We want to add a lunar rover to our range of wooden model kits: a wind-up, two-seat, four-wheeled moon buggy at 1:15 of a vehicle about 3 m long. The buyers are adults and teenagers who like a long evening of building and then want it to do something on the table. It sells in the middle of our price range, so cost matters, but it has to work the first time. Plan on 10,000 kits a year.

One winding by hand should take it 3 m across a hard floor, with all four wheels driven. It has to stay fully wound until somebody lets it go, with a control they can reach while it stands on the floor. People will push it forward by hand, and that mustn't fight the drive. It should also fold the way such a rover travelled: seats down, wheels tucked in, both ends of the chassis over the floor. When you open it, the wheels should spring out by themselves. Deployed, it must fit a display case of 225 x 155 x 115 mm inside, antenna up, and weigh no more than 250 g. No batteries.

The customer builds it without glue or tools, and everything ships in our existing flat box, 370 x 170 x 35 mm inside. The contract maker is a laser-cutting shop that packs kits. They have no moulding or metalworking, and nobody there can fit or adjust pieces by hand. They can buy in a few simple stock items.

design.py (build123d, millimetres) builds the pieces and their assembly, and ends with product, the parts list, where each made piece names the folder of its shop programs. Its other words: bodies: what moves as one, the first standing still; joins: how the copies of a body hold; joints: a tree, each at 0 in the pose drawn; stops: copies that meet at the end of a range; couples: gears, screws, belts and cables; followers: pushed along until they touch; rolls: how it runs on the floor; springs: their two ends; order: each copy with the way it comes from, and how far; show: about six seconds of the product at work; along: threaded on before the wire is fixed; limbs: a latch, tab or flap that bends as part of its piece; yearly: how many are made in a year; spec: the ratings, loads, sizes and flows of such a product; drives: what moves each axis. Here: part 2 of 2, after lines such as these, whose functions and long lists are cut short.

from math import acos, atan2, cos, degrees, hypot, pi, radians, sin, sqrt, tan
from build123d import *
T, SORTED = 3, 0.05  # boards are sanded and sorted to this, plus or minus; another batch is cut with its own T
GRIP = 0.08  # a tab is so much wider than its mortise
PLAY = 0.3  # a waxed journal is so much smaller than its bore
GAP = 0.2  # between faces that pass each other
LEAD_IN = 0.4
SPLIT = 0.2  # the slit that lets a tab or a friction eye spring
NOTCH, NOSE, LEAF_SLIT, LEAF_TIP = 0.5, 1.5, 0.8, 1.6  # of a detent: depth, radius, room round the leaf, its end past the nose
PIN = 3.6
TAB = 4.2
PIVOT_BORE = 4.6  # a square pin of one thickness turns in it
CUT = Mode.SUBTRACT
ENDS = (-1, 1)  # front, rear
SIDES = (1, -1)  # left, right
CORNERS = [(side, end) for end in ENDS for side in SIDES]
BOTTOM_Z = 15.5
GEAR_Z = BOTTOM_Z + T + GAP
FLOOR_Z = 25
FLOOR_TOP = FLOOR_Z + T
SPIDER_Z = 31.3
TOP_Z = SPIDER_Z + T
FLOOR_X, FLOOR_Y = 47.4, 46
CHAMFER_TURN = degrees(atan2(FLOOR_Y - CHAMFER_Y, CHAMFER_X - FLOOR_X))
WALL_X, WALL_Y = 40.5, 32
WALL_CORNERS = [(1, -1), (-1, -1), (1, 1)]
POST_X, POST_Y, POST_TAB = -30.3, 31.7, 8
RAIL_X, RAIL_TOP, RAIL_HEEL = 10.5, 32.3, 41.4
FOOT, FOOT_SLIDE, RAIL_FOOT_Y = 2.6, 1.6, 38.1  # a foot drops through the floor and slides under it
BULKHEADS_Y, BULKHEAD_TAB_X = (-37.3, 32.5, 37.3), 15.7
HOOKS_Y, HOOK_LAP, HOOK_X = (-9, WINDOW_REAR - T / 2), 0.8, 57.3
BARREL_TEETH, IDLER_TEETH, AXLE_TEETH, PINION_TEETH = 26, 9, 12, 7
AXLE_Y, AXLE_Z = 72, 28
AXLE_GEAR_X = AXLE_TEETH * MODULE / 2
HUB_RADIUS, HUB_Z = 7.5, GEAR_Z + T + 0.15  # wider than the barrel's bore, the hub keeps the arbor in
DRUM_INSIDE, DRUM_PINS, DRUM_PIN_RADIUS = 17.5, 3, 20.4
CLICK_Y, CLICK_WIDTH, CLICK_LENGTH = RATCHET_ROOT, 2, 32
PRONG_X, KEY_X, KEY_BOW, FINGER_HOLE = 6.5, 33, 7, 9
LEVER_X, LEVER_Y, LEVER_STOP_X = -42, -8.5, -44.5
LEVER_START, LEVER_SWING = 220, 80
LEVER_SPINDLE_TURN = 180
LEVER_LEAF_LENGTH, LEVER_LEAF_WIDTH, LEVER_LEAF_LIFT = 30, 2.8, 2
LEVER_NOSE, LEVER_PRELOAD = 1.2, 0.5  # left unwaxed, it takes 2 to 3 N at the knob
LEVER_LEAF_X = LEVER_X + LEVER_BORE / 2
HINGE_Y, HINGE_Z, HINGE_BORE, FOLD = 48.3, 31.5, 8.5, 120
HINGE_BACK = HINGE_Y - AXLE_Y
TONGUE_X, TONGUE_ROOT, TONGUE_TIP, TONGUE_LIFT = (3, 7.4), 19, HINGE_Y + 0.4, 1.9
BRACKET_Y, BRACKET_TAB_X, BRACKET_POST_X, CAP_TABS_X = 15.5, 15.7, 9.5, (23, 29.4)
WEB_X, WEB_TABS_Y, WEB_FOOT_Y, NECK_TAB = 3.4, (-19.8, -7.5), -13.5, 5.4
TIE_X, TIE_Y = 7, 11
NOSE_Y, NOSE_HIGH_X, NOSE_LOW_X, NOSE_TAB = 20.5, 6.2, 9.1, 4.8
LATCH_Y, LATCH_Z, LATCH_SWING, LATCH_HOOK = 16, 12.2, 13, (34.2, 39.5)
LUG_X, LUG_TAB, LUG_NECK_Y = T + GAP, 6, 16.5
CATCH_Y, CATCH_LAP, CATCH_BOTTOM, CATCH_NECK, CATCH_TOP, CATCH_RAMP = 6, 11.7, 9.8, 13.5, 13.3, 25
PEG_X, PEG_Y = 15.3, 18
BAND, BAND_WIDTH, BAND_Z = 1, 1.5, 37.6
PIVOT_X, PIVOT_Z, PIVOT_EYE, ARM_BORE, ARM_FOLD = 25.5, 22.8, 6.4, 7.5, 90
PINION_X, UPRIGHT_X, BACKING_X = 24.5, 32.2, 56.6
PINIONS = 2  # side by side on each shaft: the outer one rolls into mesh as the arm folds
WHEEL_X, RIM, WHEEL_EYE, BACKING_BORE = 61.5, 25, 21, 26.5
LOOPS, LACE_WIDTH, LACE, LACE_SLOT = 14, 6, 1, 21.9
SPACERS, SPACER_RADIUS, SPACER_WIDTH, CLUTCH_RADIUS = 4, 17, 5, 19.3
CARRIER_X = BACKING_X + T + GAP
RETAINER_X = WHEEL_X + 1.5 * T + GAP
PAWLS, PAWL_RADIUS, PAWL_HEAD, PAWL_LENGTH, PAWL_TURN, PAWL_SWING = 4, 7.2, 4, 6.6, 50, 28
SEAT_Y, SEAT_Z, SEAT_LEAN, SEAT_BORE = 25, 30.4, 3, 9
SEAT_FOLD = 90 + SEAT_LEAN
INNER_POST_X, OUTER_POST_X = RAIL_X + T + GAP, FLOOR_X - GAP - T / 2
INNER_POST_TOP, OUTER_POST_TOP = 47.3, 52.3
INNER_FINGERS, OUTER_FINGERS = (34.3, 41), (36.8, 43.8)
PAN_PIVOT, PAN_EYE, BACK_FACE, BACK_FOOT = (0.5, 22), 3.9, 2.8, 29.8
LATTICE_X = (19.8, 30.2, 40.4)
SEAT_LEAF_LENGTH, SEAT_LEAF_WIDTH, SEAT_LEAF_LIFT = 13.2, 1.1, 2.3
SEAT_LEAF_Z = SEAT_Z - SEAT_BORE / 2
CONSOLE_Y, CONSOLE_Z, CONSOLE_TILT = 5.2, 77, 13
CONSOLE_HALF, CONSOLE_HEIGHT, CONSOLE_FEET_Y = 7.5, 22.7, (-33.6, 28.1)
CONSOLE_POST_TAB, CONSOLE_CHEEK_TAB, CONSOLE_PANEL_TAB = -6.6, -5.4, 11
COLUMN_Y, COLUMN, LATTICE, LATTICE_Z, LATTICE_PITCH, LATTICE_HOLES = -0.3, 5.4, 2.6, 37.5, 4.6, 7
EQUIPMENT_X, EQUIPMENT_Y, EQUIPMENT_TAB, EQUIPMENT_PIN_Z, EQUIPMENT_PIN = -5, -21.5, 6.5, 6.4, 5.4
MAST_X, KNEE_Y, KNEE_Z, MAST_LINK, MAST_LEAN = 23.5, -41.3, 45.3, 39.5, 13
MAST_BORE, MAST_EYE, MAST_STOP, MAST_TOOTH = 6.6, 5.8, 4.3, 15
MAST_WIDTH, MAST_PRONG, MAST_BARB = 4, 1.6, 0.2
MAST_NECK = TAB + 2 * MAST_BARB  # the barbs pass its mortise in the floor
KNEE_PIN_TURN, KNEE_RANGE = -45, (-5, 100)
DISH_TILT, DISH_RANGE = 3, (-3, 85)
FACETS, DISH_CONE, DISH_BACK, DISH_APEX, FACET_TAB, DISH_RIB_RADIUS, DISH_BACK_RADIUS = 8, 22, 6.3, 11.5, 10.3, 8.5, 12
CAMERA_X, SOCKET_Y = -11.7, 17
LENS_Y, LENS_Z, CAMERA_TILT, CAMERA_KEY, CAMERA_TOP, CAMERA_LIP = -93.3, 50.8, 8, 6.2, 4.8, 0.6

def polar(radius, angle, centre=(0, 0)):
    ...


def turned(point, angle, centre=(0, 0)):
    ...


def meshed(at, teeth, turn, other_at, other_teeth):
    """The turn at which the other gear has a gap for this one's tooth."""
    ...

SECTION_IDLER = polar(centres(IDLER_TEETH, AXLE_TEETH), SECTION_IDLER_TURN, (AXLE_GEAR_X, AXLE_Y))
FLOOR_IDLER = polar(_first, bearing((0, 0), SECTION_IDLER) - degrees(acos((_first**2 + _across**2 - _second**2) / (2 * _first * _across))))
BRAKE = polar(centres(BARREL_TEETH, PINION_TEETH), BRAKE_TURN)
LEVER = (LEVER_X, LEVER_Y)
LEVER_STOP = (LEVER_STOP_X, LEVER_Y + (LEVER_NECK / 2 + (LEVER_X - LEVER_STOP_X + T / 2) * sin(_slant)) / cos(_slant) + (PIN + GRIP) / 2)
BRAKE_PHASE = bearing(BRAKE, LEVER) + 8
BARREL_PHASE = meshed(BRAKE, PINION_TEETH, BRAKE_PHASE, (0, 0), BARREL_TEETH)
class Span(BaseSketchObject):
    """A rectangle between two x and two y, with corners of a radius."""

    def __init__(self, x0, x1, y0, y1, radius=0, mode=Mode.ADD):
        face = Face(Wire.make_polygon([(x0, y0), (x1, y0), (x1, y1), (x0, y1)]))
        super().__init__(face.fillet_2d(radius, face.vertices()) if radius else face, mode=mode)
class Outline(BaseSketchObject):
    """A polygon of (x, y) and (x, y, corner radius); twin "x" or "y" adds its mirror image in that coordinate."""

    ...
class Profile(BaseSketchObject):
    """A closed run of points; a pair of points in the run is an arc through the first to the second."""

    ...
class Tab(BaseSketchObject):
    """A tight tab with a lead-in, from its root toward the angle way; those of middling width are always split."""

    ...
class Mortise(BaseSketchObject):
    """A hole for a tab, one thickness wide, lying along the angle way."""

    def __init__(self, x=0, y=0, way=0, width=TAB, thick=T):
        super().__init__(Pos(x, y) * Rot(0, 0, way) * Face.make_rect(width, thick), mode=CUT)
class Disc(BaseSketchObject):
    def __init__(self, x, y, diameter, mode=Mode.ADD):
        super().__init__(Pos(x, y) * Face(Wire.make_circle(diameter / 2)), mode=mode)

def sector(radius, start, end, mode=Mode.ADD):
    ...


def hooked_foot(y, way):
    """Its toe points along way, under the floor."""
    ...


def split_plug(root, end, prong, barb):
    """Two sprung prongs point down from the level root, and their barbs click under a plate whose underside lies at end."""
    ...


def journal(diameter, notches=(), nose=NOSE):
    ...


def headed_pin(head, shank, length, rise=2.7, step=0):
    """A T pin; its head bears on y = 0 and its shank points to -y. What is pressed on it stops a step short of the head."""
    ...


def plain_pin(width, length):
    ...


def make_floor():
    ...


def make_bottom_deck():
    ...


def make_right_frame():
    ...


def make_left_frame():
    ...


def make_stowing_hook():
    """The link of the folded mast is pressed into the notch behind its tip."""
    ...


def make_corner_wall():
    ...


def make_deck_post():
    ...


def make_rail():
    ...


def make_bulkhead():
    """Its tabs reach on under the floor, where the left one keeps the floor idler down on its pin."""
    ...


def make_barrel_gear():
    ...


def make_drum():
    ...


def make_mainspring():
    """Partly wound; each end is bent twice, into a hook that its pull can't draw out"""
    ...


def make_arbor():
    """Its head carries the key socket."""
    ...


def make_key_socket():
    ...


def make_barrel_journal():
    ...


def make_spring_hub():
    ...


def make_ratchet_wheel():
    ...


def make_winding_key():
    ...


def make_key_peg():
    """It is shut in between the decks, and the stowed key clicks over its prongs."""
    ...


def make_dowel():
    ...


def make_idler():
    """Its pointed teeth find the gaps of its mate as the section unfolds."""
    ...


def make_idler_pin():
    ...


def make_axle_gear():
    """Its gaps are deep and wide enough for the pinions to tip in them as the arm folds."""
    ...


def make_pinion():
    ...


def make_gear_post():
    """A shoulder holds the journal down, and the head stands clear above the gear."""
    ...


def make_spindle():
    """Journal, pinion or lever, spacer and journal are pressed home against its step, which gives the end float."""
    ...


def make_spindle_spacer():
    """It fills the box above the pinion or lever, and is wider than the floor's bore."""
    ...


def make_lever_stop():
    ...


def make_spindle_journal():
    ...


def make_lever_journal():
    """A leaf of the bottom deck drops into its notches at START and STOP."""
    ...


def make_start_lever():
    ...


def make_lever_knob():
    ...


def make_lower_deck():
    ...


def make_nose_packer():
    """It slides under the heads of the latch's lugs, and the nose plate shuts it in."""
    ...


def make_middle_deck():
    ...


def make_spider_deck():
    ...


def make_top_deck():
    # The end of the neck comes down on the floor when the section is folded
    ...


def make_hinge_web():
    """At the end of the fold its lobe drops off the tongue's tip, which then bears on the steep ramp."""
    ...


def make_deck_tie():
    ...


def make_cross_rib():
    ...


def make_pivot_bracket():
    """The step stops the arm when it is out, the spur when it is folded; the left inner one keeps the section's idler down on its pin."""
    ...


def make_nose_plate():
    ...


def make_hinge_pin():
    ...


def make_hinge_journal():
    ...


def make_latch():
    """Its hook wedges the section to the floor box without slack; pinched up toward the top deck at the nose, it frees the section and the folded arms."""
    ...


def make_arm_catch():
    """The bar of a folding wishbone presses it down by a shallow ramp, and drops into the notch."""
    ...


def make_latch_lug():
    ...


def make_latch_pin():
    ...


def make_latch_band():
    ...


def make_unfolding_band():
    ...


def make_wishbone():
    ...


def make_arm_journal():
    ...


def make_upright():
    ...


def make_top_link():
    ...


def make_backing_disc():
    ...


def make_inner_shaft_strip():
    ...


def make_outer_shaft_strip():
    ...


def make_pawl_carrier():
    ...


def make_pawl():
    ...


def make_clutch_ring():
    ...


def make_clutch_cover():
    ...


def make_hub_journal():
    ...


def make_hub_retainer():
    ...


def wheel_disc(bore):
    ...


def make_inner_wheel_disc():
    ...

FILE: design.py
def make_outer_wheel_disc():
    return wheel_disc(WHEEL_EYE)


def make_wheel_spacer():
    with BuildPart() as spacer:
        with BuildSketch():
            Rectangle(SPACER_WIDTH + GRIP, 2 * T)
            for way in SIDES:
                Tab(0, way * T, way * 90, PIN, split=True)
        extrude(amount=T / 2, both=True)
    return spacer.part


def make_tread():
    """One rubber strip, laced over the rims and on from slot to slot between the discs."""
    under, crown, face = LACE_SLOT - LACE, AXLE_Z - 0.1, 2 * T
    with BuildPart() as tread:
        for turn in (360 * k / LOOPS for k in range(LOOPS)):
            with BuildSketch(Plane.XZ.rotated((0, 0, turn))):
                Profile((under, T), (under, face), ((23.3, face + 1.8), (RIM + 1.1, face + 0.4)), ((crown, 0), (RIM + 1.1, -face - 0.4)),
                        ((23.3, -face - 1.8), (under, -face)), (under, -T), (LACE_SLOT, -T), (LACE_SLOT, -face),
                        ((23.3, -face - 0.8), (RIM + 0.1, -face + 0.1)), ((crown - LACE, 0), (RIM + 0.1, face - 0.1)),
                        ((23.3, face + 0.8), (LACE_SLOT, face)), (LACE_SLOT, T))
            extrude(amount=LACE_WIDTH / 2, both=True)
        for k in range(LOOPS):
            for way, turn in ((1, 360 * k / LOOPS), (-1, 360 * (k + 1) / LOOPS)):
                with BuildSketch(Plane.XY.rotated((0, 0, turn)).offset(way * T)):
                    Span(under, LACE_SLOT, -LACE_WIDTH / 2, LACE_WIDTH / 2)
            loft(ruled=True)
    return tread.part


# ---------------------------------------------------------------- seats


def seat_post(top, fingers, pin):
    """The pan's lugs rest on the ledge, and enter the notch above it when the pan is folded up."""
    front, rear, notch, finger = FLOOR_TOP - SEAT_Z, BACK_FACE + T, PAN_PIVOT[0] + T / 2, (PIN + GRIP) / 2
    ledge = [turned((x, -T / 2), SEAT_LEAN, PAN_PIVOT) for x in (-5.5, -2)]
    Outline((front, 0), (4, 0), (4.4, 19), (rear, 25), (rear, BACK_FOOT), (BACK_FACE, BACK_FOOT), (BACK_FACE, top), (-1, top, 1.8), (-1, BACK_FOOT - 0.5),
            (notch, BACK_FOOT - 0.5), (notch, PAN_PIVOT[1]), ledge[1], ledge[0], (ledge[0][0], 18.8), (front, 17))
    Circle(4.6)
    Disc(*PAN_PIVOT, 2 * PAN_EYE)
    for height in fingers:
        with Locations((rear, height)):  # the flared tip keeps the back on
            Outline((-T, finger), (0, finger), (0, finger + 0.4), (0.7, finger), twin="y")
    Disc(*PAN_PIVOT, PIVOT_BORE, CUT)
    Mortise(width=pin)


def make_outer_seat_post():
    with BuildPart() as post:
        with BuildSketch():
            seat_post(OUTER_POST_TOP, OUTER_FINGERS, PIN)
        extrude(amount=T / 2, both=True)
    return post.part


def make_inner_seat_post():
    heel = BULKHEADS_Y[1] - T / 2 - SEAT_Y
    with BuildPart() as post:
        with BuildSketch():
            seat_post(INNER_POST_TOP, INNER_FINGERS, T)
            with Locations(Rot(0, 0, SEAT_LEAN)):
                Outline((3.5, 1.6), (heel, 2.6), (heel, 4.2), (3.5, 7))  # it leans on the bulkhead
        extrude(amount=T / 2, both=True)
    return post.part


def make_seat_back():
    inner, outer = INNER_POST_X - T / 2, OUTER_POST_X + T / 2
    rows = ((29.9, 30.4, 30.9), (36.3, 37.5, 38.6), (42.9, 44.6, 46.3))
    with BuildPart() as back:
        with BuildSketch():
            Outline((inner + T, 23.5, 1), (outer - T, 23.5, 1), (outer - T, BACK_FOOT), (outer, BACK_FOOT), (outer, OUTER_POST_TOP + 0.3, 1.5),
                    (inner, INNER_POST_TOP, 1.5), (inner, BACK_FOOT), (inner + T, BACK_FOOT))
            for row, slope in zip(rows, (0.05, 0.1, 0.16)):
                for x, y in zip(LATTICE_X, row):
                    Outline(*((x + a, y + b + a * slope) for a, b in ((-2.6, -2.1), (2.6, -2.1), (2.6, 2.1), (-2.6, 2.1))), mode=CUT)
            Span(21.2, 28.7, 30.2, 37.2, 1.2)
            for x, fingers in ((INNER_POST_X, INNER_FINGERS), (OUTER_POST_X, OUTER_FINGERS)):
                for height in fingers:
                    Mortise(x, height, 90, PIN)
        extrude(amount=T / 2, both=True)
    return back.part


def make_seat_pan():
    inner, outer = INNER_POST_X + T / 2 + GAP, OUTER_POST_X - T / 2 - GAP
    rows = ((-8.6, -8.6, -8.6), (-15, -15.6, -16.2), (-21, -22.6, -24.2))
    with BuildPart() as pan:
        with BuildSketch():
            Outline((inner, T / 2), (inner, -25.3, 2), (outer, -30, 2), (outer, T / 2))
            for y0, y1 in ((-T / 2, T / 2), (-6.8, -PAN_EYE - GAP)):  # pivots, lugs
                Span(INNER_POST_X - T / 2, OUTER_POST_X + T / 2, y0, y1)
            for row in rows:
                for x, y in zip(LATTICE_X, row):
                    Mortise(x - 0.2, y, 0, 5, 3.4)
            Span(31.3, 39, -23.2, -9.4, 1)
        extrude(amount=T / 2, both=True)
    return pan.part


def make_seat_journal():
    """Notched for the upright and the folded seat."""
    return journal(SEAT_BORE - PLAY, (SEAT_LEAN - 90, SEAT_LEAN - 90 - SEAT_FOLD))


def make_outer_seat_pin():
    return headed_pin((-4.5, 4.5), PIN, 2 * (T + GAP))


def make_inner_seat_pin():
    return headed_pin((-4.3, 4.3), T, 2 * T + GAP)


# ---------------------------------------------------------------- console


def make_console_post():
    front, rear, head = COLUMN_Y - COLUMN / 2, COLUMN_Y + COLUMN / 2, (CONSOLE_Y, CONSOLE_Z)
    seat = [turned((CONSOLE_POST_TAB + x, -T), CONSOLE_TILT, head) for x in (-2.6, 0, 2.6)]
    with BuildPart() as post:
        with BuildSketch():
            toe = CONSOLE_FEET_Y[0] - FOOT / 2
            Outline((toe, FLOOR_TOP), (toe, RAIL_TOP), (front, RAIL_TOP), (front, 69), seat[0], seat[2], (rear, 69), (rear, RAIL_TOP),
                    (BULKHEADS_Y[1] - T / 2, RAIL_TOP), (BULKHEADS_Y[1] - T / 2, FLOOR_TOP))
            Span(-15, 15, FLOOR_TOP, FLOOR_TOP + GAP, mode=CUT)  # it bridges the ratchet wheel
            Tab(*seat[1], 90 + CONSOLE_TILT, PIN)
            for y in CONSOLE_FEET_Y:  # the bulkhead behind it keeps the feet from sliding out
                hooked_foot(y, -1)
            for k in range(LATTICE_HOLES):
                with Locations(Pos(COLUMN_Y, LATTICE_Z + LATTICE_PITCH * k) * Rot(0, 0, 180 * k)):
                    Outline((-LATTICE / 2, -LATTICE), (LATTICE / 2, 0), (-LATTICE / 2, LATTICE), mode=CUT)
        extrude(amount=T / 2, both=True)
    return post.part


def make_console_cheek():
    middle = -(CONSOLE_HEIGHT + T) / 2
    with BuildPart() as cheek:
        with BuildSketch():
            Outline((-T, -CONSOLE_HEIGHT), (-T, -T), (-11, -T), (-11, 0), (-14, 0, 2), (-14.3, -4.5, 4), (-8.7, -CONSOLE_HEIGHT, 1.5))
            Tab(CONSOLE_CHEEK_TAB, -T, 90)
            Tab(-T, middle, 0, CONSOLE_PANEL_TAB)
        extrude(amount=T / 2, both=True)
    return cheek.part


def make_console_top():
    with BuildPart() as top:
        with BuildSketch():
            Outline((CONSOLE_HALF, 0, 0.8), (CONSOLE_HALF, -11), (CONSOLE_HALF - T, -11), (CONSOLE_HALF - T, -14.6, 1.5), twin="x")
            Mortise(0, CONSOLE_POST_TAB, 90, PIN)
            for side in SIDES:
                Mortise(side * (CONSOLE_HALF - T / 2), CONSOLE_CHEEK_TAB, 90)
        extrude(amount=T / 2, both=True)
    return top.part


def make_console_panel():
    with BuildPart() as panel:
        with BuildSketch():
            Span(-CONSOLE_HALF, CONSOLE_HALF, -CONSOLE_HEIGHT, -T)
            for side in SIDES:
                Mortise(side * (CONSOLE_HALF - T / 2), -(CONSOLE_HEIGHT + T) / 2, 90, CONSOLE_PANEL_TAB)
            Mortise(0, -CONSOLE_HEIGHT, 0, T, 2 * T)
        extrude(amount=T / 2, both=True)
    return panel.part


def equipment_plate(pin, tab):
    with BuildPart() as plate:
        with BuildSketch():
            Outline((13.4, 0), (13.4, 8, 1), (7, 12.3, 1), twin="x")
            for way in SIDES:
                Tab(way * EQUIPMENT_TAB, 0, -90, tab)
            Mortise(0, EQUIPMENT_PIN_Z, 0, pin)
            Disc(-7.8, EQUIPMENT_PIN_Z - 0.4, 4.5, CUT)
            for x in (6.1, 9):
                Disc(x, EQUIPMENT_PIN_Z - 0.4, 3.3, CUT)
        extrude(amount=T / 2, both=True)
    return plate.part


def make_outer_equipment_plate():
    return equipment_plate(EQUIPMENT_PIN, PIN)


def make_inner_equipment_plate():
    return equipment_plate(PIN, TAB)


def make_stepped_pin():
    with BuildPart() as pin:
        with BuildSketch():
            Span(-(EQUIPMENT_PIN + GRIP) / 2, (EQUIPMENT_PIN + GRIP) / 2, 0, T)
            Tab(0, 0, -90, PIN)
        extrude(amount=T / 2, both=True)
    return pin.part


# ---------------------------------------------------------------- mast, dish and camera


def friction_eye(tooth, swing, slit):
    """Sprung on its journal; the journal's tooth meets the ends of the recess."""
    Circle(MAST_BORE / 2, mode=CUT)
    Mortise(*polar(MAST_EYE, slit), slit, MAST_EYE, SPLIT)
    sector(MAST_STOP + GAP, tooth + swing[0] - MAST_TOOTH, tooth + swing[1] + MAST_TOOTH, CUT)


def make_mast_foot():
    """Its plug goes through both decks and clicks under the lower one; about 4 N pull it out."""
    floor = FLOOR_TOP - KNEE_Z
    with BuildPart() as foot:
        with BuildSketch():
            Circle(MAST_EYE)
            Outline((2.2, 0), (2.2, floor + 2), (3.4, floor + 1), (3.4, floor), twin="x")
            Outline((0, MAST_EYE), (-4.2, 7.6, 0.8), (-7.2, 4.4, 0.8), (-MAST_EYE, 0))
            Tab(0, floor, -90, MAST_NECK, grip=0)
            split_plug(floor - LEAD_IN, BOTTOM_Z - KNEE_Z, MAST_PRONG, MAST_BARB)
            friction_eye(KNEE_PIN_TURN + 180, KNEE_RANGE, 225)
        extrude(amount=T / 2, both=True)
    return foot.part


def make_mast_link():
    with BuildPart() as link:
        with BuildSketch() as plan:
            Span(-MAST_WIDTH / 2, MAST_WIDTH / 2, 0, MAST_LINK)
            for y in (0, MAST_LINK):
                Disc(0, y, 10.6)
            fillet(plan.vertices().filter_by(lambda v: abs(abs(v.X) - MAST_WIDTH / 2) < 0.01), 3)
            Mortise(0, 0, KNEE_PIN_TURN + MAST_LEAN, PIN)
            Mortise(0, MAST_LINK, 90, PIN)
        extrude(amount=T / 2, both=True)
    return link.part


def make_mast_journal():
    with BuildPart() as disc:
        with BuildSketch():
            Circle((MAST_BORE + GRIP) / 2)
            sector(MAST_STOP, 180 - MAST_TOOTH, 180 + MAST_TOOTH)
            Mortise(width=PIN)
        extrude(amount=T / 2, both=True)
    return disc.part


def make_mast_pin():
    return headed_pin((-4.8, 11), PIN, 2 * (T + GAP))


def make_dish_holder():
    with BuildPart() as holder:
        with BuildSketch():
            Circle(MAST_EYE)
            Span(-DISH_BACK, 0, -4.6, 4.6)
            Tab(-DISH_BACK, 0, 180, PIN)
            Span(-24.5, -DISH_BACK, -1.3, 1.3)
            Disc(-24.5, 0, PIN - GAP)
            friction_eye(90 - MAST_LEAN + DISH_TILT, DISH_RANGE, 115)
        extrude(amount=T / 2, both=True)
    return holder.part


def make_dish_back():
    with BuildPart() as disc:
        with BuildSketch():
            Circle(DISH_BACK_RADIUS)
            Mortise(0, 0, 90, PIN)
            with PolarLocations(0, FACETS):
                Mortise(DISH_RIB_RADIUS, 0, 0, PIN)
        extrude(amount=T / 2, both=True)
    return disc.part


def make_dish_rib():
    """Drawn in radius and height above the dish's pivot."""
    foot = DISH_BACK + T
    bed = lambda along: turned((along, -T), DISH_CONE, (0, DISH_APEX))
    with BuildPart() as rib:
        with BuildSketch():
            Outline((bed(5)[0], foot), (DISH_BACK_RADIUS, foot), bed(14), bed(5))
            Tab(DISH_RIB_RADIUS, foot, -90, PIN)
            Tab(*bed(FACET_TAB), 90 + DISH_CONE, PIN, split=True)
        extrude(amount=T / 2, both=True)
    return rib.part


def make_dish_facet():
    spread = cos(radians(DISH_CONE)) * tan(pi / FACETS)
    with BuildPart() as facet:
        with BuildSketch():
            Outline(*((along, along * spread - GAP) for along in (3.2, 18.4)), twin="y")
            Mortise(FACET_TAB, 0, 0, PIN)
        extrude(amount=T / 2, both=True)
    return facet.part


def camera_body(mouth):
    """Drawn from the lens axis at the front face; the lips of its notches keep the key and the lens cross in."""
    Span(0, 12.5, -4.5, CAMERA_TOP)
    Mortise(CAMERA_LIP + T / 2, 0, 0, T, T - GRIP)
    Mortise(0, 0, 0, T, mouth)
    Mortise(CAMERA_KEY, CAMERA_TOP - CAMERA_LIP - T / 2, 0, T)
    Mortise(CAMERA_KEY, CAMERA_TOP, 90, T, T - 2 * LEAD_IN)


def make_camera_cheek():
    with BuildPart() as cheek:
        with BuildSketch():
            camera_body(T - 2 * LEAD_IN)
            for way in SIDES:  # slits let the lips spring
                Mortise(0, way * 2.8, 0, 2 * T, SPLIT)
            Mortise(CAMERA_KEY + 2.8, CAMERA_TOP, 90, 2 * T, SPLIT)
        extrude(amount=T / 2, both=True)
    return cheek.part


def make_camera_stem():
    deck = TOP_Z + T
    with BuildPart() as stem:
        with BuildSketch():
            with Locations(Pos(LENS_Y + AXLE_Y + SOCKET_Y, LENS_Z) * Rot(0, 0, -CAMERA_TILT)):
                camera_body(T - GRIP)
            Outline((3.2, deck), (3.2, deck + 0.6), (2.1, deck + 1.6), (2.1, LENS_Z - 3.5), twin="x")
            Tab(0, deck, -90, length=2 * T - GAP)
        extrude(amount=T / 2, both=True)
    return stem.part


def make_camera_key():
    return plain_pin(T, 3 * T)


def make_lens_cross():
    with BuildPart() as cross:
        with BuildSketch():
            Span(-1.5 * T, 1.5 * T, CAMERA_LIP, CAMERA_LIP + T)
            Span(-T / 2, T / 2, 0, CAMERA_LIP)
            Tab(0, -LEAD_IN, -90, PIN, 2 * T - LEAD_IN)
        extrude(amount=T / 2, both=True)
    return cross.part


def make_lens_ring():
    return journal(7.6)


# ---------------------------------------------------------------- places


def flat(z, x=0, y=0, turn=0):
    """A plate that lies on the level z."""
    return Pos(x, y, z + T / 2) * Rot(0, 0, turn)


def lengthwise(x, y=0, z=0, turn=0):
    return Pos(x, y, z) * Plane.YZ.location * Rot(0, 0, turn)


def crosswise(y, x=0, z=0, turn=0):
    return Pos(x, y, z) * Plane.XZ.location * Rot(0, 0, turn)


def standing(x, y, z=0, turn=0):
    return Pos(x, y, z) * Rot(0, 0, turn) * Plane.XZ.location


def mirrored(place, side=1, end=1):
    """The mirror image of a flat piece is the same piece turned over."""
    plane = Plane(place)
    origin, x_dir, y_dir = (Vector(side * v.X, end * v.Y, v.Z) for v in (plane.origin, plane.x_dir, plane.y_dir))
    return Plane(origin, x_dir, x_dir.cross(y_dir)).location


def sides(place):
    return [mirrored(place, side) for side in SIDES]


def sections(*places):
    return [mirrored(Pos(0, AXLE_Y) * place, 1, end) for end in ENDS for place in places]


def arms(*places):
    return [mirrored(Pos(0, AXLE_Y) * place, side, end) for side, end in CORNERS for place in places]


def train(end):
    """Centre and turn of the floor idler, the section idler, and the left and right axle gears."""
    gears, last = [], ((0, 0), BARREL_TEETH, BARREL_PHASE)
    for (x, y), teeth in ((FLOOR_IDLER, IDLER_TEETH), (SECTION_IDLER, IDLER_TEETH), ((AXLE_GEAR_X, AXLE_Y), AXLE_TEETH), ((-AXLE_GEAR_X, AXLE_Y), AXLE_TEETH)):
        last = ((x, end * y), teeth, meshed(*last, (x, end * y), teeth))
        gears.append((*last[0], last[2]))
    return gears


def shaft_turn(side, end):
    """The pinion has a tooth straight down when its axle gear has a gap straight out."""
    gear = train(end)[2 if side > 0 else 3][2]
    return -90 + side * (gear - 180 / AXLE_TEETH) * AXLE_TEETH / PINION_TEETH


def hubs(x, *places):
    """Places about each wheel's shaft, in the plane x."""
    return [mirrored(lengthwise(x, end * AXLE_Y, AXLE_Z, shaft_turn(side, end)) * place, side) for side, end in CORNERS for place in places or [Location()]]


def around(count, place):
    return [Rot(0, 0, 360 * k / count) * place for k in range(count)]


ON_EDGE = Rot(90, 0, 0)  # across a plate, with y out of its face
LEVER_PLACE = flat(GEAR_Z, *LEVER, LEVER_START)
PAN_Y, PAN_Z = turned(PAN_PIVOT, -SEAT_LEAN, (SEAT_Y, SEAT_Z))
DISH_Y, DISH_Z = polar(MAST_LINK, 90 - MAST_LEAN, (KNEE_Y, KNEE_Z))
DISH = lengthwise(MAST_X, DISH_Y, DISH_Z, -DISH_TILT) * Plane((0, 0, 0), (0, 0, 1), (-1, 0, 0)).location
MAST_PIVOTS = ((KNEE_Y, KNEE_Z, KNEE_PIN_TURN), (DISH_Y, DISH_Z, -90 - MAST_LEAN))


def seat(x):
    return lengthwise(x, SEAT_Y, SEAT_Z, -SEAT_LEAN)


def console(x):
    return lengthwise(x, CONSOLE_Y, CONSOLE_Z, CONSOLE_TILT)


def camera(x):
    return lengthwise(CAMERA_X + x, LENS_Y, LENS_Z, -CAMERA_TILT)


def grown(maker, places):
    piece = maker()
    return [place * piece for place in places]


if __name__ == "__main__":
    spindles = ((*BRAKE, BRAKE_PHASE + 90), (*LEVER, LEVER_SPINDLE_TURN))
    idlers = [gear for end in ENDS for gear in train(end)[:2]]
    axle_gears = [gear for end in ENDS for gear in train(end)[2:]]
    dowels = [Rot(0, 0, BARREL_PHASE) * place for place in around(DRUM_PINS, standing(DRUM_PIN_RADIUS, 0, GEAR_Z + T, 90))]
    journals = [flat(GEAR_Z - T, *spindles[0]), *(flat(GEAR_Z + 2 * T, *spindle) for spindle in spindles), *(flat(BOTTOM_Z + T, x, y) for x, y, _ in axle_gears)]
    assembly = Compound(children=[
        flat(BOTTOM_Z) * make_bottom_deck(),  # Bottom deck-1
        flat(FLOOR_Z) * make_floor(),  # Floor-1
        lengthwise(FLOOR_X + T / 2) * make_left_frame(),  # Left frame-1
        lengthwise(-FLOOR_X - T / 2) * make_right_frame(),  # Right frame-1
        *grown(make_corner_wall, [mirrored(standing(WALL_X, WALL_Y, 0, CHAMFER_TURN), side, end) for side, end in WALL_CORNERS]),  # Corner wall
        lengthwise(POST_X, POST_Y) * make_deck_post(),  # Deck post-1
        *grown(make_rail, sides(lengthwise(RAIL_X))),  # Rail
        *grown(make_bulkhead, [crosswise(y) for y in BULKHEADS_Y]),  # Bulkhead
        *grown(make_stowing_hook, [crosswise(y) for y in HOOKS_Y]),  # Stowing hook
        flat(GEAR_Z, turn=BARREL_PHASE) * make_barrel_gear(),  # Barrel gear-1
        flat(GEAR_Z + T, turn=BARREL_PHASE) * make_drum(),  # Drum-1
        *grown(make_dowel, dowels),  # Dowel
        flat(GEAR_Z + T + 0.05) * make_mainspring(),  # Mainspring-1
        crosswise(0) * make_arbor(),  # Arbor-1
        flat(BOTTOM_Z) * make_key_socket(),  # Key socket-1
        flat(BOTTOM_Z + T) * make_barrel_journal(),  # Barrel journal-1
        flat(HUB_Z) * make_spring_hub(),  # Spring hub-1
        flat(HUB_Z + T) * make_ratchet_wheel(),  # Ratchet wheel-1
        flat(BOTTOM_Z - T, KEY_X, 0, -90) * make_winding_key(),  # Winding key-1
        lengthwise(KEY_X) * make_key_peg(),  # Key peg-1
        *grown(make_idler, [flat(GEAR_Z, *gear) for gear in idlers]),  # Idler
        *grown(make_idler_pin, [Pos(x, y, BOTTOM_Z) for x, y, _ in idlers]),  # Idler pin
        *grown(make_axle_gear, [flat(GEAR_Z, *gear) for gear in axle_gears]),  # Axle gear
        *grown(make_gear_post, [standing(x, y) for x, y, _ in axle_gears]),  # Gear post
        *grown(make_pinion, [*hubs(PINION_X, *(Pos(0, 0, k * T) for k in range(PINIONS))), flat(GEAR_Z, *BRAKE, BRAKE_PHASE)]),  # Pinion
        *grown(make_spindle, [standing(x, y, BOTTOM_Z - GAP, turn) * Rot(0, 0, 180) for x, y, turn in spindles]),  # Spindle
        *grown(make_spindle_journal, journals),  # Spindle journal
        *grown(make_spindle_spacer, [flat(GEAR_Z + T, *spindle) for spindle in spindles]),  # Spindle spacer
        flat(GEAR_Z - T, *spindles[1]) * make_lever_journal(),  # Lever journal-1
        LEVER_PLACE * make_start_lever(),  # Start lever-1
        standing(*LEVER, 0, LEVER_START) * make_lever_knob(),  # Lever knob-1
        standing(*LEVER_STOP, BOTTOM_Z, -90) * Rot(0, 0, 180) * make_lever_stop(),  # Lever stop-1
        *grown(make_lower_deck, sections(flat(BOTTOM_Z))),  # Lower deck
        *grown(make_nose_packer, sections(flat(BOTTOM_Z + T))),  # Nose packer
        *grown(make_middle_deck, sections(flat(FLOOR_Z))),  # Middle deck
        *grown(make_spider_deck, sections(flat(SPIDER_Z))),  # Spider deck
        *grown(make_top_deck, sections(flat(TOP_Z))),  # Top deck
        *grown(make_hinge_web, arms(lengthwise(WEB_X))),  # Hinge web
        *grown(make_deck_tie, arms(lengthwise(TIE_X))),  # Deck tie
        *grown(make_cross_rib, sections(crosswise(0))),  # Cross rib
        *grown(make_pivot_bracket, arms(crosswise(-BRACKET_Y), crosswise(BRACKET_Y))),  # Pivot bracket
        *grown(make_nose_plate, sections(crosswise(NOSE_Y + T / 2))),  # Nose plate
        *grown(make_hinge_pin, sections(lengthwise(0, HINGE_BACK, HINGE_Z) * ON_EDGE)),  # Hinge pin
        *grown(make_hinge_journal, arms(lengthwise(RAIL_X, HINGE_BACK, HINGE_Z))),  # Hinge journal
        *grown(make_latch, sections(lengthwise(0))),  # Latch
        *grown(make_arm_catch, sections(crosswise(CATCH_Y))),  # Arm catch
        *grown(make_latch_lug, arms(lengthwise(LUG_X))),  # Latch lug
        *grown(make_latch_pin, sections(lengthwise(0, LATCH_Y, LATCH_Z) * ON_EDGE)),  # Latch pin
        *grown(make_latch_band, arms(lengthwise(PEG_X))),  # Latch band
        *grown(make_unfolding_band, sections(Pos(0, 0, BAND_Z + BAND_WIDTH / 2))),  # Unfolding band
        *grown(make_wishbone, arms(flat(PIVOT_Z - T / 2))),  # Wishbone
        *grown(make_arm_journal, arms(crosswise(-BRACKET_Y, PIVOT_X, PIVOT_Z), crosswise(BRACKET_Y, PIVOT_X, PIVOT_Z))),  # Arm journal
        *grown(make_upright, arms(lengthwise(UPRIGHT_X))),  # Upright
        *grown(make_top_link, arms(flat(TOP_Z))),  # Top link
        *grown(make_backing_disc, arms(lengthwise(BACKING_X, 0, AXLE_Z))),  # Backing disc
        *grown(make_inner_shaft_strip, hubs(0, Plane((0, 0, 0), (0, 0, 1), (-1, 0, 0)).location)),  # Inner shaft strip
        *grown(make_outer_shaft_strip, hubs(0, Plane((0, 0, 0), (0, 0, 1), (0, 1, 0)).location)),  # Outer shaft strip
        *grown(make_pawl_carrier, hubs(CARRIER_X)),  # Pawl carrier
        *grown(make_pawl, hubs(CARRIER_X, *around(PAWLS, Pos(PAWL_RADIUS, 0) * Rot(0, 0, PAWL_TURN)))),  # Pawl
        *grown(make_hub_journal, hubs(CARRIER_X + T)),  # Hub journal
        *grown(make_hub_retainer, hubs(RETAINER_X)),  # Hub retainer
        *grown(make_inner_wheel_disc, hubs(WHEEL_X - 1.5 * T)),  # Inner wheel disc
        *grown(make_clutch_ring, hubs(WHEEL_X - T / 2)),  # Clutch ring
        *grown(make_clutch_cover, hubs(WHEEL_X + T / 2)),  # Clutch cover
        *grown(make_outer_wheel_disc, hubs(WHEEL_X + 1.5 * T)),  # Outer wheel disc
        *grown(make_wheel_spacer, hubs(WHEEL_X, *around(SPACERS, standing(SPACER_RADIUS, 0, 0, 90)))),  # Wheel spacer
        *grown(make_tread, hubs(WHEEL_X)),  # Tread
        *grown(make_inner_seat_post, sides(seat(INNER_POST_X))),  # Inner seat post
        *grown(make_outer_seat_post, sides(seat(OUTER_POST_X))),  # Outer seat post
        *grown(make_seat_back, sides(seat(0) * Plane((BACK_FACE + T / 2, 0, 0), (0, 0, 1), (-1, 0, 0)).location)),  # Seat back
        *grown(make_seat_pan, sides(Pos(0, PAN_Y, PAN_Z))),  # Seat pan
        *grown(make_seat_journal, sides(seat(FLOOR_X + T / 2))),  # Seat journal
        *grown(make_outer_seat_pin, sides(seat(FLOOR_X + T + GAP) * ON_EDGE)),  # Outer seat pin
        *grown(make_inner_seat_pin, sides(seat(INNER_POST_X + T / 2) * ON_EDGE)),  # Inner seat pin
        lengthwise(0) * make_console_post(),  # Console post-1
        *grown(make_console_cheek, sides(console(CONSOLE_HALF - T / 2))),  # Console cheek
        console(0) * Plane((0, -T / 2, 0), (0, 0, 1), (0, 1, 0)).location * make_console_top(),  # Console top-1
        console(0) * Plane((-T / 2, 0, 0), (0, 0, 1), (-1, 0, 0)).location * make_console_panel(),  # Console panel-1
        lengthwise(EQUIPMENT_X - T / 2, EQUIPMENT_Y, FLOOR_TOP) * make_outer_equipment_plate(),  # Outer equipment plate-1
        lengthwise(EQUIPMENT_X + T / 2, EQUIPMENT_Y, FLOOR_TOP) * make_inner_equipment_plate(),  # Inner equipment plate-1
        Pos(EQUIPMENT_X, EQUIPMENT_Y, FLOOR_TOP + EQUIPMENT_PIN_Z) * Rot(0, 0, 90) * make_stepped_pin(),  # Stepped pin-1
        lengthwise(MAST_X, KNEE_Y, KNEE_Z) * make_mast_foot(),  # Mast foot-1

        lengthwise(MAST_X - T - GAP, KNEE_Y, KNEE_Z, -MAST_LEAN) * make_mast_link(),  # Mast link-1
        *grown(make_mast_journal, [lengthwise(MAST_X, *pivot) for pivot in MAST_PIVOTS]),  # Mast journal
        *grown(make_mast_pin, [lengthwise(MAST_X + T / 2 + GAP, *pivot) * ON_EDGE for pivot in MAST_PIVOTS]),  # Mast pin
        lengthwise(MAST_X, DISH_Y, DISH_Z, -DISH_TILT) * make_dish_holder(),  # Dish holder-1
        DISH * flat(DISH_BACK) * make_dish_back(),  # Dish back-1
        *grown(make_dish_rib, [DISH * place for place in around(FACETS, standing(0, 0))]),  # Dish rib
        *grown(make_dish_facet, [DISH * place for place in around(FACETS, Pos(0, 0, DISH_APEX) * Rot(0, -DISH_CONE, 0) * flat(-T))]),  # Dish facet
        lengthwise(CAMERA_X, -AXLE_Y - SOCKET_Y) * make_camera_stem(),  # Camera stem-1
        *grown(make_camera_cheek, [camera(side * T) for side in SIDES]),  # Camera cheek
        camera(0) * Pos(CAMERA_KEY, CAMERA_TOP - CAMERA_LIP - T / 2) * ON_EDGE * make_camera_key(),  # Camera key-1
        camera(0) * Plane((0, 0, 0), (0, 0, 1), (0, 1, 0)).location * make_lens_cross(),  # Lens cross-1
        *grown(make_lens_ring, [camera(0) * Plane((-along * T, 0, 0), (0, 0, 1), (-1, 0, 0)).location for along in (0.5, 1.5)]),  # Lens ring
    ])


# ---------------------------------------------------------------- product


def copies(piece, group=0, each=1):
    """The names of a piece's copies in one group (a section, an arm, a seat), counted from 0."""
    return [f"{piece}-{group * each + k + 1}" for k in range(each)]


def named(group, *pieces):
    return [name for piece in pieces for name in (copies(piece[0], group, piece[1]) if isinstance(piece, tuple) else copies(piece, group))]


def pressed(firsts, seconds):
    return [[first, second, "press"] for first in firsts for second in seconds]


def put(names, way=None, travel=12):
    return {"put": names, **({"from": [round(w, 4) for w in way], "travel": travel} if way else {})}


def each(names, way, travel=12):
    return [put([name], way, travel) for name in names]


def group(name, *steps):
    return {"group": name, "steps": list(steps)}


def hinge(name, on, at, axis, **more):
    return {"name": name, "type": "hinge", "on": on, "moves": name, "at": list(at), "axis": list(axis), **more}


def mesh(follows, drive, ratio, wheel, driver):
    return {"follows": follows, "drive": drive, "ratio": ratio, "between": [wheel, driver]}


def limb(name, plate, xs, ys, root, axis, lift):
    return {"name": name, "of": plate, "box": [[min(xs), min(ys), -T], [max(xs), max(ys), T]], "at": list(root), "axis": list(axis), "range": [0, lift]}


def follower(leaf, cam):
    return {"joint": leaf, "between": [leaf, cam], "toward": -1}


UP, DOWN, X = (0, 0, 1), (0, 0, -1), (1, 0, 0)
END_NAME, SIDE_NAME = {-1: "front", 1: "rear"}, {1: "left", -1: "right"}
GEAR_MID = GEAR_Z + T / 2
MAST_AWAY = 80
BOUGHT = {
    "Mainspring": {"bought": "spiral mainspring, strip 3 x 0.35 x 1400, 0.1 N m fully wound, in a clip", "material": "spring steel", "finish": "blackened steel", "flexible": True},
    "Idler pin": {"bought": "beech dowel 3 x 9.5", "material": "beech", "finish": "beech"},
    "Tread": {"bought": "rubber strip 6 x 1 x 600", "material": "rubber NR", "finish": "#d9871c rubber"},
    "Unfolding band": {"bought": "rubber band 1.5 x 1, 50 flat", "material": "rubber NR", "finish": "#e6bd12 rubber"},
    "Latch band": {"bought": "rubber band 1.5 x 1, 10 flat", "material": "rubber NR", "finish": "#e6bd12 rubber"},
}
PLYWOOD = [
    "Bottom deck", "Floor", "Left frame", "Right frame", "Corner wall", "Deck post", "Rail", "Bulkhead", "Stowing hook",
    "Barrel gear", "Drum", "Dowel", "Arbor", "Key socket", "Barrel journal", "Spring hub", "Ratchet wheel", "Winding key", "Key peg",
    "Idler", "Axle gear", "Gear post", "Pinion", "Spindle", "Spindle journal", "Spindle spacer",
    "Lever journal", "Start lever", "Lever knob", "Lever stop",
    "Lower deck", "Nose packer", "Middle deck", "Spider deck", "Top deck", "Hinge web", "Deck tie", "Cross rib", "Pivot bracket", "Nose plate",
    "Hinge pin", "Hinge journal", "Latch", "Arm catch", "Latch lug", "Latch pin",
    "Wishbone", "Arm journal", "Upright", "Top link", "Backing disc", "Inner shaft strip", "Outer shaft strip",
    "Pawl carrier", "Pawl", "Hub journal", "Hub retainer", "Inner wheel disc", "Clutch ring", "Clutch cover", "Outer wheel disc", "Wheel spacer",
    "Inner seat post", "Outer seat post", "Seat back", "Seat pan", "Seat journal", "Outer seat pin", "Inner seat pin",
    "Console post", "Console cheek", "Console top", "Console panel", "Outer equipment plate", "Inner equipment plate", "Stepped pin",
    "Mast foot", "Mast link", "Mast journal", "Mast pin", "Dish holder", "Dish back", "Dish rib", "Dish facet",
    "Camera stem", "Camera cheek", "Camera key", "Lens cross", "Lens ring",
]

# The spring motor: the key turns the arbor against the clicks, and the spring turns the barrel the same way
brake = f"Pinion-{len(CORNERS) * PINIONS + 1}"
bodies = {"chassis": ["Bottom deck-1"],
          "arbor": named(0, "Arbor", "Key socket", "Barrel journal", "Spring hub", "Ratchet wheel"),
          "barrel": named(0, "Barrel gear", "Drum", ("Dowel", DRUM_PINS), "Mainspring"),
          "brake pinion": ["Spindle-1", brake, "Spindle spacer-1", "Spindle journal-1", "Spindle journal-2"],
          "start lever": ["Start lever-1", "Lever knob-1", "Spindle-2", "Spindle spacer-2", "Spindle journal-3", "Lever journal-1"]}
joints = [hinge("arbor", "chassis", (0, 0, GEAR_MID), DOWN),
          hinge("barrel", "chassis", (0, 0, GEAR_MID), DOWN),
          hinge("brake pinion", "chassis", (*BRAKE, GEAR_MID), UP),
          hinge("start lever", "chassis", (*LEVER, GEAR_MID), DOWN, range=[0, LEVER_SWING], holds_by=["Lever journal-1", "lever detent"])]
stops = [{"joint": "start lever", "at": 0, "between": ["Start lever-1", "Right frame-1"]},
         {"joint": "start lever", "at": LEVER_SWING, "between": ["Start lever-1", "Lever stop-1"]}]
couples = [mesh("brake pinion", "barrel", BARREL_TEETH / PINION_TEETH, brake, "Barrel gear-1")]
springs = [{"copy": "Mainspring-1", "from": ["arbor", [0, HUB_RADIUS - 1, HUB_Z + T / 2]], "to": ["barrel", [0, DRUM_INSIDE + 1, HUB_Z + T / 2]]}]
limbs = [limb(f"{SIDE_NAME[side]} click", "Floor-1", (0, side * CLICK_LENGTH), (-side * (CLICK_Y - 0.1), -side * (CLICK_Y + CLICK_WIDTH + 0.1)),
              (side * CLICK_LENGTH, -side * (CLICK_Y + CLICK_WIDTH / 2), FLOOR_Z + T / 2), UP, 2.3) for side in SIDES]
followers = [follower(click["name"], "Ratchet wheel-1") for click in limbs] + [follower("lever detent", "Lever journal-1")]
limbs += [limb("lever detent", "Bottom deck-1", (LEVER_LEAF_X - LEAF_SLIT - LEVER_PRELOAD + 0.02, LEVER_LEAF_X + LEVER_LEAF_WIDTH + 0.1), (LEVER_Y - LEAF_TIP - 0.1, LEVER_Y + LEVER_LEAF_LENGTH - 0.1),
               (LEVER_LEAF_X + LEVER_LEAF_WIDTH / 2, LEVER_Y + LEVER_LEAF_LENGTH, BOTTOM_Z + T / 2), UP, LEVER_LEAF_LIFT)]
decks = ["Bottom deck-1", "Floor-1"]
joins = [*pressed(named(0, ("Corner wall", 3), "Deck post", "Left frame", "Right frame"), decks),
         *pressed(named(0, ("Bulkhead", 3), "Inner equipment plate"), ["Floor-1"]),
         *pressed(copies("Stowing hook", 0, 2), ["Left frame-1"]),
         *pressed(["Lever stop-1", "Key peg-1"], ["Bottom deck-1"]),
         ["Winding key-1", "Key peg-1", "snap"],
         *pressed(copies("Dowel", 0, DRUM_PINS), ["Barrel gear-1", "Drum-1"]),
         *pressed(bodies["arbor"][1:], ["Arbor-1"]),
         *pressed(bodies["brake pinion"][1:], ["Spindle-1"]),
         *pressed(["Start lever-1", "Spindle spacer-2", "Spindle journal-3", "Lever journal-1"], ["Spindle-2"]), *pressed(["Lever knob-1"], ["Start lever-1"]),
         *pressed(["Console top-1"], named(0, "Console post", ("Console cheek", 2))), *pressed(["Console panel-1"], copies("Console cheek", 0, 2)),
         *pressed(["Stepped pin-1"], named(0, "Outer equipment plate", "Inner equipment plate"))]
order = [put(["Bottom deck-1"]),
         put(named(0, ("Corner wall", 3), "Deck post", "Key peg"), UP),
         group("barrel", put(["Barrel gear-1"]), put(copies("Dowel", 0, DRUM_PINS), UP), put(["Drum-1"], UP)),
         group("motor", put(["Arbor-1"]), *each(["Key socket-1", "Barrel journal-1"], UP, 15), put(["@barrel"], UP, 15), put(["Spring hub-1"], UP),
               put(["Mainspring-1"], UP), put(["Ratchet wheel-1"], UP)),
         put(["@motor"], UP, 15),
         put(["Spindle-1"], DOWN, 16), put(["Spindle journal-1"], UP, 16), *each([brake, "Spindle spacer-1"], UP)]
for e in range(len(ENDS)):
    order += each(named(2 * e, "Idler pin", "Idler"), UP)
order += [put(["Floor-1"], UP), put(["Spindle journal-2"], UP), {"put": copies("Rail", 0, 2), "path": [[0, -FOOT_SLIDE, 0], [0, 0, 15]]},
          group("console", put(["Console post-1"]), put(["Console top-1"], (0, *polar(1, 90 + CONSOLE_TILT))),
                *(put([cheek], (side, 0, 0)) for cheek, side in zip(copies("Console cheek", 0, 2), SIDES)), put(["Console panel-1"], (0, *polar(1, CONSOLE_TILT)))),
          {"put": ["@console"], "path": [[0, FOOT_SLIDE, 0], [0, 0, 18]]}, put(copies("Bulkhead", 0, 3), UP, 18)]

# Seats: the frame folds forward once the pan is up
for s, side in enumerate(SIDES):
    frame, pan, out = f"{SIDE_NAME[side]} seat", f"{SIDE_NAME[side]} seat pan", (side, 0, 0)
    inner, outer, back, disc, outer_pin, inner_pin = bodies[frame] = named(s, "Inner seat post", "Outer seat post", "Seat back", "Seat journal", "Outer seat pin", "Inner seat pin")
    bodies[pan] = copies("Seat pan", s)
    cheek, detent = f"{SIDE_NAME[side].capitalize()} frame-1", f"{SIDE_NAME[side]} seat detent"
    joints += [hinge(frame, "chassis", (side * OUTER_POST_X, SEAT_Y, SEAT_Z), X, range=[0, SEAT_FOLD], after={pan: SEAT_FOLD}, holds_by=[disc, detent]),
               hinge(pan, frame, (side * OUTER_POST_X, PAN_Y, PAN_Z), (-1, 0, 0), range=[0, SEAT_FOLD], holds_by="hand")]
    stops += [{"joint": frame, "at": 0, "between": [inner, "Bulkhead-2"]}, {"joint": frame, "at": SEAT_FOLD, "between": [outer, "Floor-1"]},
              *({"joint": pan, "at": at, "between": [bodies[pan][0], outer]} for at in (0, SEAT_FOLD))]
    limbs += [limb(detent, cheek, (SEAT_Y - SEAT_LEAF_LENGTH + 0.1, SEAT_Y + LEAF_TIP + 0.1), (SEAT_LEAF_Z - SEAT_LEAF_WIDTH - 0.1, SEAT_LEAF_Z + LEAF_SLIT - 0.02),
                   (side * (FLOOR_X + T / 2), SEAT_Y - SEAT_LEAF_LENGTH, SEAT_LEAF_Z - SEAT_LEAF_WIDTH / 2), (-1, 0, 0), SEAT_LEAF_LIFT)]
    followers += [follower(detent, disc)]
    joins += [*pressed([back], [inner, outer]), *pressed([outer_pin], [outer, disc]), *pressed([inner_pin], [inner])]
    order += [group(frame, put([back]), put([inner], (-side, 0, 0)), put(bodies[pan], out), put([outer], out)), put([f"@{frame}"], UP),
              {"put": [inner_pin], "path": [[side * 8, 0, 0], [0, 0, 10], [0, -45, 0], [0, 0, 50]]}, put([cheek], out), put([disc], out), put([outer_pin], out)]
order += [{"put": ["Start lever-1"], "path": [[0, 6, 0], [-25, 0, 0]]}, {"put": ["Spindle spacer-2"], "path": [[0, -4, 0], [-25, 0, 0]]},
          group("lever spindle", put(["Spindle-2"]), put(["Lever journal-1"], UP, 16)), put(["@lever spindle"], DOWN, 16),
          put(["Spindle journal-3"], UP), put(["Lever knob-1"], (*polar(1, LEVER_START), 0)),
          put(["Lever stop-1"], DOWN), put(["Winding key-1"], DOWN), put(copies("Stowing hook", 0, 2), X, 15)]

# Wheel sections with their gears, latch and arms; the rear one folds over the folded seats
pans, seats = ({f"{name} {part}": SEAT_FOLD for name in SIDE_NAME.values()} for part in ("seat pan", "seat"))
wheels, mounting = [], []
for e, end in enumerate(ENDS):
    section, latch, outward = f"{END_NAME[end]} section", f"{END_NAME[end]} latch", (0, end, 0)
    lower, packer, middle, spider, top, rib, nose, pin = frame = named(e, "Lower deck", "Nose packer", "Middle deck", "Spider deck", "Top deck", "Cross rib", "Nose plate", "Hinge pin")
    webs, ties, posts, lugs, discs, bands = (copies(piece, e, 2) for piece in ("Hinge web", "Deck tie", "Gear post", "Latch lug", "Hinge journal", "Latch band"))
    tongue = f"{END_NAME[end]} tongue"
    limbs += [limb(tongue, "Floor-1", (TONGUE_X[0] - 0.1, TONGUE_X[1] + 0.1), (end * (TONGUE_ROOT + 0.2), end * (TONGUE_TIP + 0.1)),
                   (sum(TONGUE_X) / 2, end * TONGUE_ROOT, FLOOR_Z + T / 2), (-end, 0, 0), TONGUE_LIFT)]
    followers += [follower(tongue, webs[0])]
    idlers, idler_pins = copies("Idler", e, 2), copies("Idler pin", e, 2)
    gears, gear_discs, brackets = copies("Axle gear", e, 2), [f"Spindle journal-{2 * e + k}" for k in (4, 5)], copies("Pivot bracket", e, 4)
    keel, catch, latch_pin = bodies[latch] = named(e, "Latch", "Arm catch", "Latch pin")
    band = f"Unfolding band-{e + 1}"
    bodies[section] = [*frame, *webs, *ties, *posts, *lugs, *discs, *bands, *gear_discs, *brackets, idler_pins[1], band]
    joints += [hinge(section, "chassis", (0, end * HINGE_Y, HINGE_Z), (end, 0, 0), range=[0, FOLD], lifted=True, holds_by=[webs[0], tongue],
                     after={latch: LATCH_SWING, **(pans | seats if end > 0 else {})}),
               hinge(latch, section, (0, end * (AXLE_Y + LATCH_Y), LATCH_Z), (end, 0, 0), range=[0, LATCH_SWING])]
    stops += [{"joint": section, "at": 0, "between": [lower, "Bottom deck-1"]}, {"joint": section, "at": FOLD, "between": [top, "Floor-1"]},
              *({"joint": latch, "at": at, "between": [keel, lower]} for at in (0, LATCH_SWING))]
    chain = [("barrel", "Barrel gear-1", BARREL_TEETH), (f"{END_NAME[end]} floor idler", idlers[0], IDLER_TEETH), (f"{section} idler", idlers[1], IDLER_TEETH),
             *((f"{END_NAME[end]} {SIDE_NAME[side]} axle gear", gear, AXLE_TEETH) for side, gear in zip(SIDES, gears))]
    for (driver, driver_copy, driver_teeth), (name, copy, teeth), (x, y, _) in zip(chain, chain[1:], train(end)):
        bodies[name] = [copy]
        joints += [hinge(name, "chassis" if driver == "barrel" else section, (x, y, GEAR_MID), UP)]
        couples += [mesh(name, driver, (1 if driver == "barrel" else -1) * driver_teeth / teeth, copy, driver_copy)]
    joins += [*pressed([idler_pins[0]], ["Bottom deck-1"]), *pressed([idler_pins[1]], [lower]),
              *pressed(posts, [lower, middle]), *([post, disc, "press"] for post, disc in zip(posts, gear_discs)),
              *pressed(brackets, [middle, spider]), *pressed([*webs, *ties, rib], [middle, spider]), *pressed([*webs, *ties], [top]),
              *pressed([nose], [lower, top]), *pressed([pin], [*webs, *discs]), *pressed(lugs, [lower]), *pressed([keel], [catch, latch_pin])]
    springs += [{"copy": band, **{key: [f"{END_NAME[end]} {SIDE_NAME[side]} arm", [side * (UPRIGHT_X + T / 2), end * AXLE_Y, BAND_Z + BAND_WIDTH / 2]] for key, side in zip(("from", "to"), SIDES)}}]
    steps = [put([middle])]
    for s, side in enumerate(SIDES):
        c, corner, out, inward = 2 * e + s, f"{END_NAME[end]} {SIDE_NAME[side]}", (side, 0, 0), (-side, 0, 0)
        arm, shaft, wheel = f"{corner} arm", f"{corner} shaft", f"{corner} wheel"
        wishbone, upright, link, backing, *journals = bodies[arm] = named(c, "Wishbone", "Upright", "Top link", "Backing disc", ("Arm journal", 2))
        inner_strip, outer_strip, carrier, hub, retainer, *pinions = bodies[shaft] = named(c, "Inner shaft strip", "Outer shaft strip", "Pawl carrier", "Hub journal", "Hub retainer", ("Pinion", PINIONS))
        inner_disc, ring, cover, outer_disc, tread, *spacers = bodies[wheel] = named(c, "Inner wheel disc", "Clutch ring", "Clutch cover", "Outer wheel disc", "Tread", ("Wheel spacer", SPACERS))
        pawls, pair = copies("Pawl", c, PAWLS), copies("Pivot bracket", c, 2)
        joints += [hinge(arm, section, (side * PIVOT_X, end * AXLE_Y, PIVOT_Z), (0, side, 0), range=[0, ARM_FOLD], after={latch: LATCH_SWING}, lifted=True),
                   hinge(shaft, arm, (side * UPRIGHT_X, end * AXLE_Y, AXLE_Z), X),
                   hinge(wheel, shaft, (side * WHEEL_X, end * AXLE_Y, AXLE_Z), X)]
        stops += [{"joint": arm, "at": at, "between": [wishbone, pair[1]]} for at in (0, ARM_FOLD)]
        couples += [mesh(shaft, f"{corner} axle gear", side * AXLE_TEETH / PINION_TEETH, pinions[0], gears[s])]
        springs += [{"copy": bands[s], "from": [section, [side * PEG_X, end * (AXLE_Y + NOSE_Y), BOTTOM_Z + T / 2]],
                     "to": [latch, [side * PEG_X, end * (AXLE_Y + CATCH_Y - T / 2), (CATCH_BOTTOM + CATCH_NECK) / 2]]}]
        for k, pawl in enumerate(pawls):
            name = f"{corner} pawl {k + 1}"
            bodies[name] = [pawl]
            joints += [hinge(name, shaft, (side * CARRIER_X, *polar(PAWL_RADIUS, shaft_turn(side, end) + 360 * k / PAWLS, (end * AXLE_Y, AXLE_Z))), X, range=[-3, PAWL_SWING])]
            followers += [{"joint": name, "between": [pawl, ring], "toward": -1}]  # by its weight alone, so only the low ones bite
        joins += [*pressed([upright, backing], [wishbone, link]), *pressed(journals, [wishbone]), *pressed([outer_strip, *pinions], [inner_strip]),
                  *pressed([carrier, hub], [inner_strip, outer_strip]), *pressed([retainer], [inner_strip]), [retainer, outer_strip, "snap"],
                  *pressed(spacers, [inner_disc, outer_disc])]
        wheels += [[shaft, tread]]
        order += [group(shaft, put([inner_strip]), put([outer_strip], out, 40), *each(pinions[::-1], inward)),
                  group(arm, put([wishbone]), put([upright], UP), put([link], UP), put([backing], out), put([f"@{shaft}"], inward, 50),
                        *(put([name], (0, way * end, 0)) for names in (journals, pair) for name, way in zip(names, (-1, 1)))),
                  group(wheel, put([inner_disc]), put(spacers, out), *each([ring, cover, outer_disc], out), {"put": [tread], "in_place": "threaded"})]
        steps += [put([f"@{arm}"], DOWN, 25)]
        mounting += [put([carrier], out), put(pawls, out), put([hub], out), put([f"@{wheel}"], out, 20), put([retainer], out)]
    order += [group(f"{section} gears", put([lower]), put([idler_pins[1], *gear_discs], UP), *each([idlers[1], *gears], UP), put(posts, UP)),
              group(section, *steps, put([*webs, *ties], UP), *each([spider, top], UP), put([rib], UP, 16), put([f"@{section} gears"], DOWN, 16)),
              put([f"@{section}"], outward, 20), put([pin], X, 26), *(put([disc], (side, 0, 0), 6) for disc, side in zip(discs, SIDES)),
              group(latch, put([keel]), put([catch], DOWN), put([latch_pin], X), *(put([lug], (side, 0, 0)) for lug, side in zip(lugs, SIDES))),
              put([f"@{latch}"], DOWN, 18), *each([packer, nose], outward), {"put": [*bands, band], "in_place": "wound"}]
order += mounting

# Equipment plates, mast and camera
ribs, facets, camera_plates = copies("Dish rib", 0, FACETS), copies("Dish facet", 0, FACETS), named(0, "Camera stem", ("Camera cheek", 2))
bodies |= {"mast foot": ["Mast foot-1"], "mast": named(0, "Mast link", ("Mast journal", 2), ("Mast pin", 2)), "dish": ["Dish holder-1", "Dish back-1", *ribs, *facets],
           "camera": [*camera_plates, *named(0, "Camera key", "Lens cross", ("Lens ring", 2))]}
joints += [{"name": "mast foot", "type": "slide", "on": "chassis", "moves": "mast foot", "at": [MAST_X, KNEE_Y, FLOOR_TOP], "axis": list(UP), "range": [0, MAST_AWAY], "loose": True,
            "holds_by": ["Mast foot-1", "Bottom deck-1"]},
           {"name": "camera", "type": "slide", "on": "front section", "moves": "camera", "at": [CAMERA_X, -AXLE_Y - SOCKET_Y, TOP_Z], "axis": list(UP), "range": [0, 2 * T], "loose": True,
            "holds_by": ["Camera stem-1", "Top deck-1"]},
           hinge("mast", "mast foot", (MAST_X, KNEE_Y, KNEE_Z), X, range=list(KNEE_RANGE), after={"dish": DISH_RANGE[1]}, holds_by=["Mast journal-1", "Mast foot-1"]),
           hinge("dish", "mast", (MAST_X, DISH_Y, DISH_Z), (-1, 0, 0), range=list(DISH_RANGE), holds_by=["Mast journal-2", "Dish holder-1"])]
stops += [*({"joint": "mast", "at": at, "between": ["Mast journal-1", "Mast foot-1"]} for at in KNEE_RANGE),
          *({"joint": "dish", "at": at, "between": ["Mast journal-2", "Dish holder-1"]} for at in DISH_RANGE)]
joins += [*pressed(["Mast pin-1"], ["Mast link-1", "Mast journal-1"]), *pressed(["Mast pin-2"], ["Mast link-1", "Mast journal-2"]),
          *pressed(["Dish holder-1", *ribs], ["Dish back-1"]), *([rib, facet, "press"] for rib, facet in zip(ribs, facets)),
          *pressed(["Camera key-1"], camera_plates), *pressed(["Lens cross-1"], camera_plates[1:]), *pressed(copies("Lens ring", 0, 2), ["Lens cross-1"])]
ahead, lens = (0, *polar(1, 180 - DISH_TILT)), (0, *polar(1, 180 - CAMERA_TILT))
order += [group("equipment", put(["Inner equipment plate-1"]), *each(["Stepped pin-1", "Outer equipment plate-1"], (-1, 0, 0))), put(["@equipment"], UP),
          group("dish", put(["Dish back-1"]), put(ribs, ahead),
                *(put([facet], tuple(Plane(DISH * place).z_dir), 8) for facet, place in zip(facets, around(FACETS, Rot(0, -DISH_CONE, 0)))),
                put(["Dish holder-1"], (0, *polar(1, -DISH_TILT)), 25)),
          group("mast", put(["Mast link-1"]), *each(["Mast foot-1", "@dish"], X, 25), put(copies("Mast journal", 0, 2), X), put(copies("Mast pin", 0, 2), X)),
          put(["@mast"], UP),
          group("camera", put(["Camera stem-1"]), put(["Lens cross-1"], lens), *(put([cheek], (side, 0, 0)) for cheek, side in zip(camera_plates[1:], SIDES)),
                put(["Camera key-1"], X), *each(copies("Lens ring", 0, 2), lens)),
          put(["@camera"], UP)]

unlocked = {"mast foot": MAST_AWAY, "dish": DISH_RANGE[1], **pans, **{f"{name} latch": LATCH_SWING for name in END_NAME.values()}}
tucked = {"mast": KNEE_RANGE[1], **seats, **{f"{END_NAME[end]} {SIDE_NAME[side]} arm": ARM_FOLD for side, end in CORNERS}}
folded = {f"{name} section": FOLD for name in END_NAME.values()}
show = [*({"move": move, "seconds": 0.5} for move in (unlocked, tucked, folded)),
        *({"move": dict.fromkeys(move, 0), "seconds": 0.5} for move in (folded, tucked, unlocked)),
        {"move": {"start lever": LEVER_SWING}, "seconds": 0.25},
        {"move": {"arbor": 360}, "seconds": 0.6},
        {"move": {"start lever": 0}, "seconds": 0.25},
        {"move": {"barrel": 270}, "seconds": 2.3, "steady": True}]

product = {
    "name": "Wind-up wooden lunar rover model",
    "yearly": 10000,
    "pieces": {name: {"folder": name.lower().replace(" ", "_"), "material": "plywood", "finish": "maple"} for name in PLYWOOD} | BOUGHT,
    "bodies": bodies, "joins": joins, "joints": joints, "stops": stops, "couples": couples, "followers": followers, "limbs": limbs, "springs": springs,
    # The motor is the mainspring, between the floor's clicks and the drum. It has no governor, so rated and speed are the means of a run
    "drives": [{"joint": "barrel", "by": ["Floor-1", "Drum-1"], "rated": 0.07, "peak": 0.1, "speed": 300}],
    "rolls": {"along": [0, -1, 0], "wheels": wheels, "driven_by": "rear left shaft"},
    "order": order,
    "show": show,
    "spec": {"size": [135, 200, 95], "grams": 200},
}
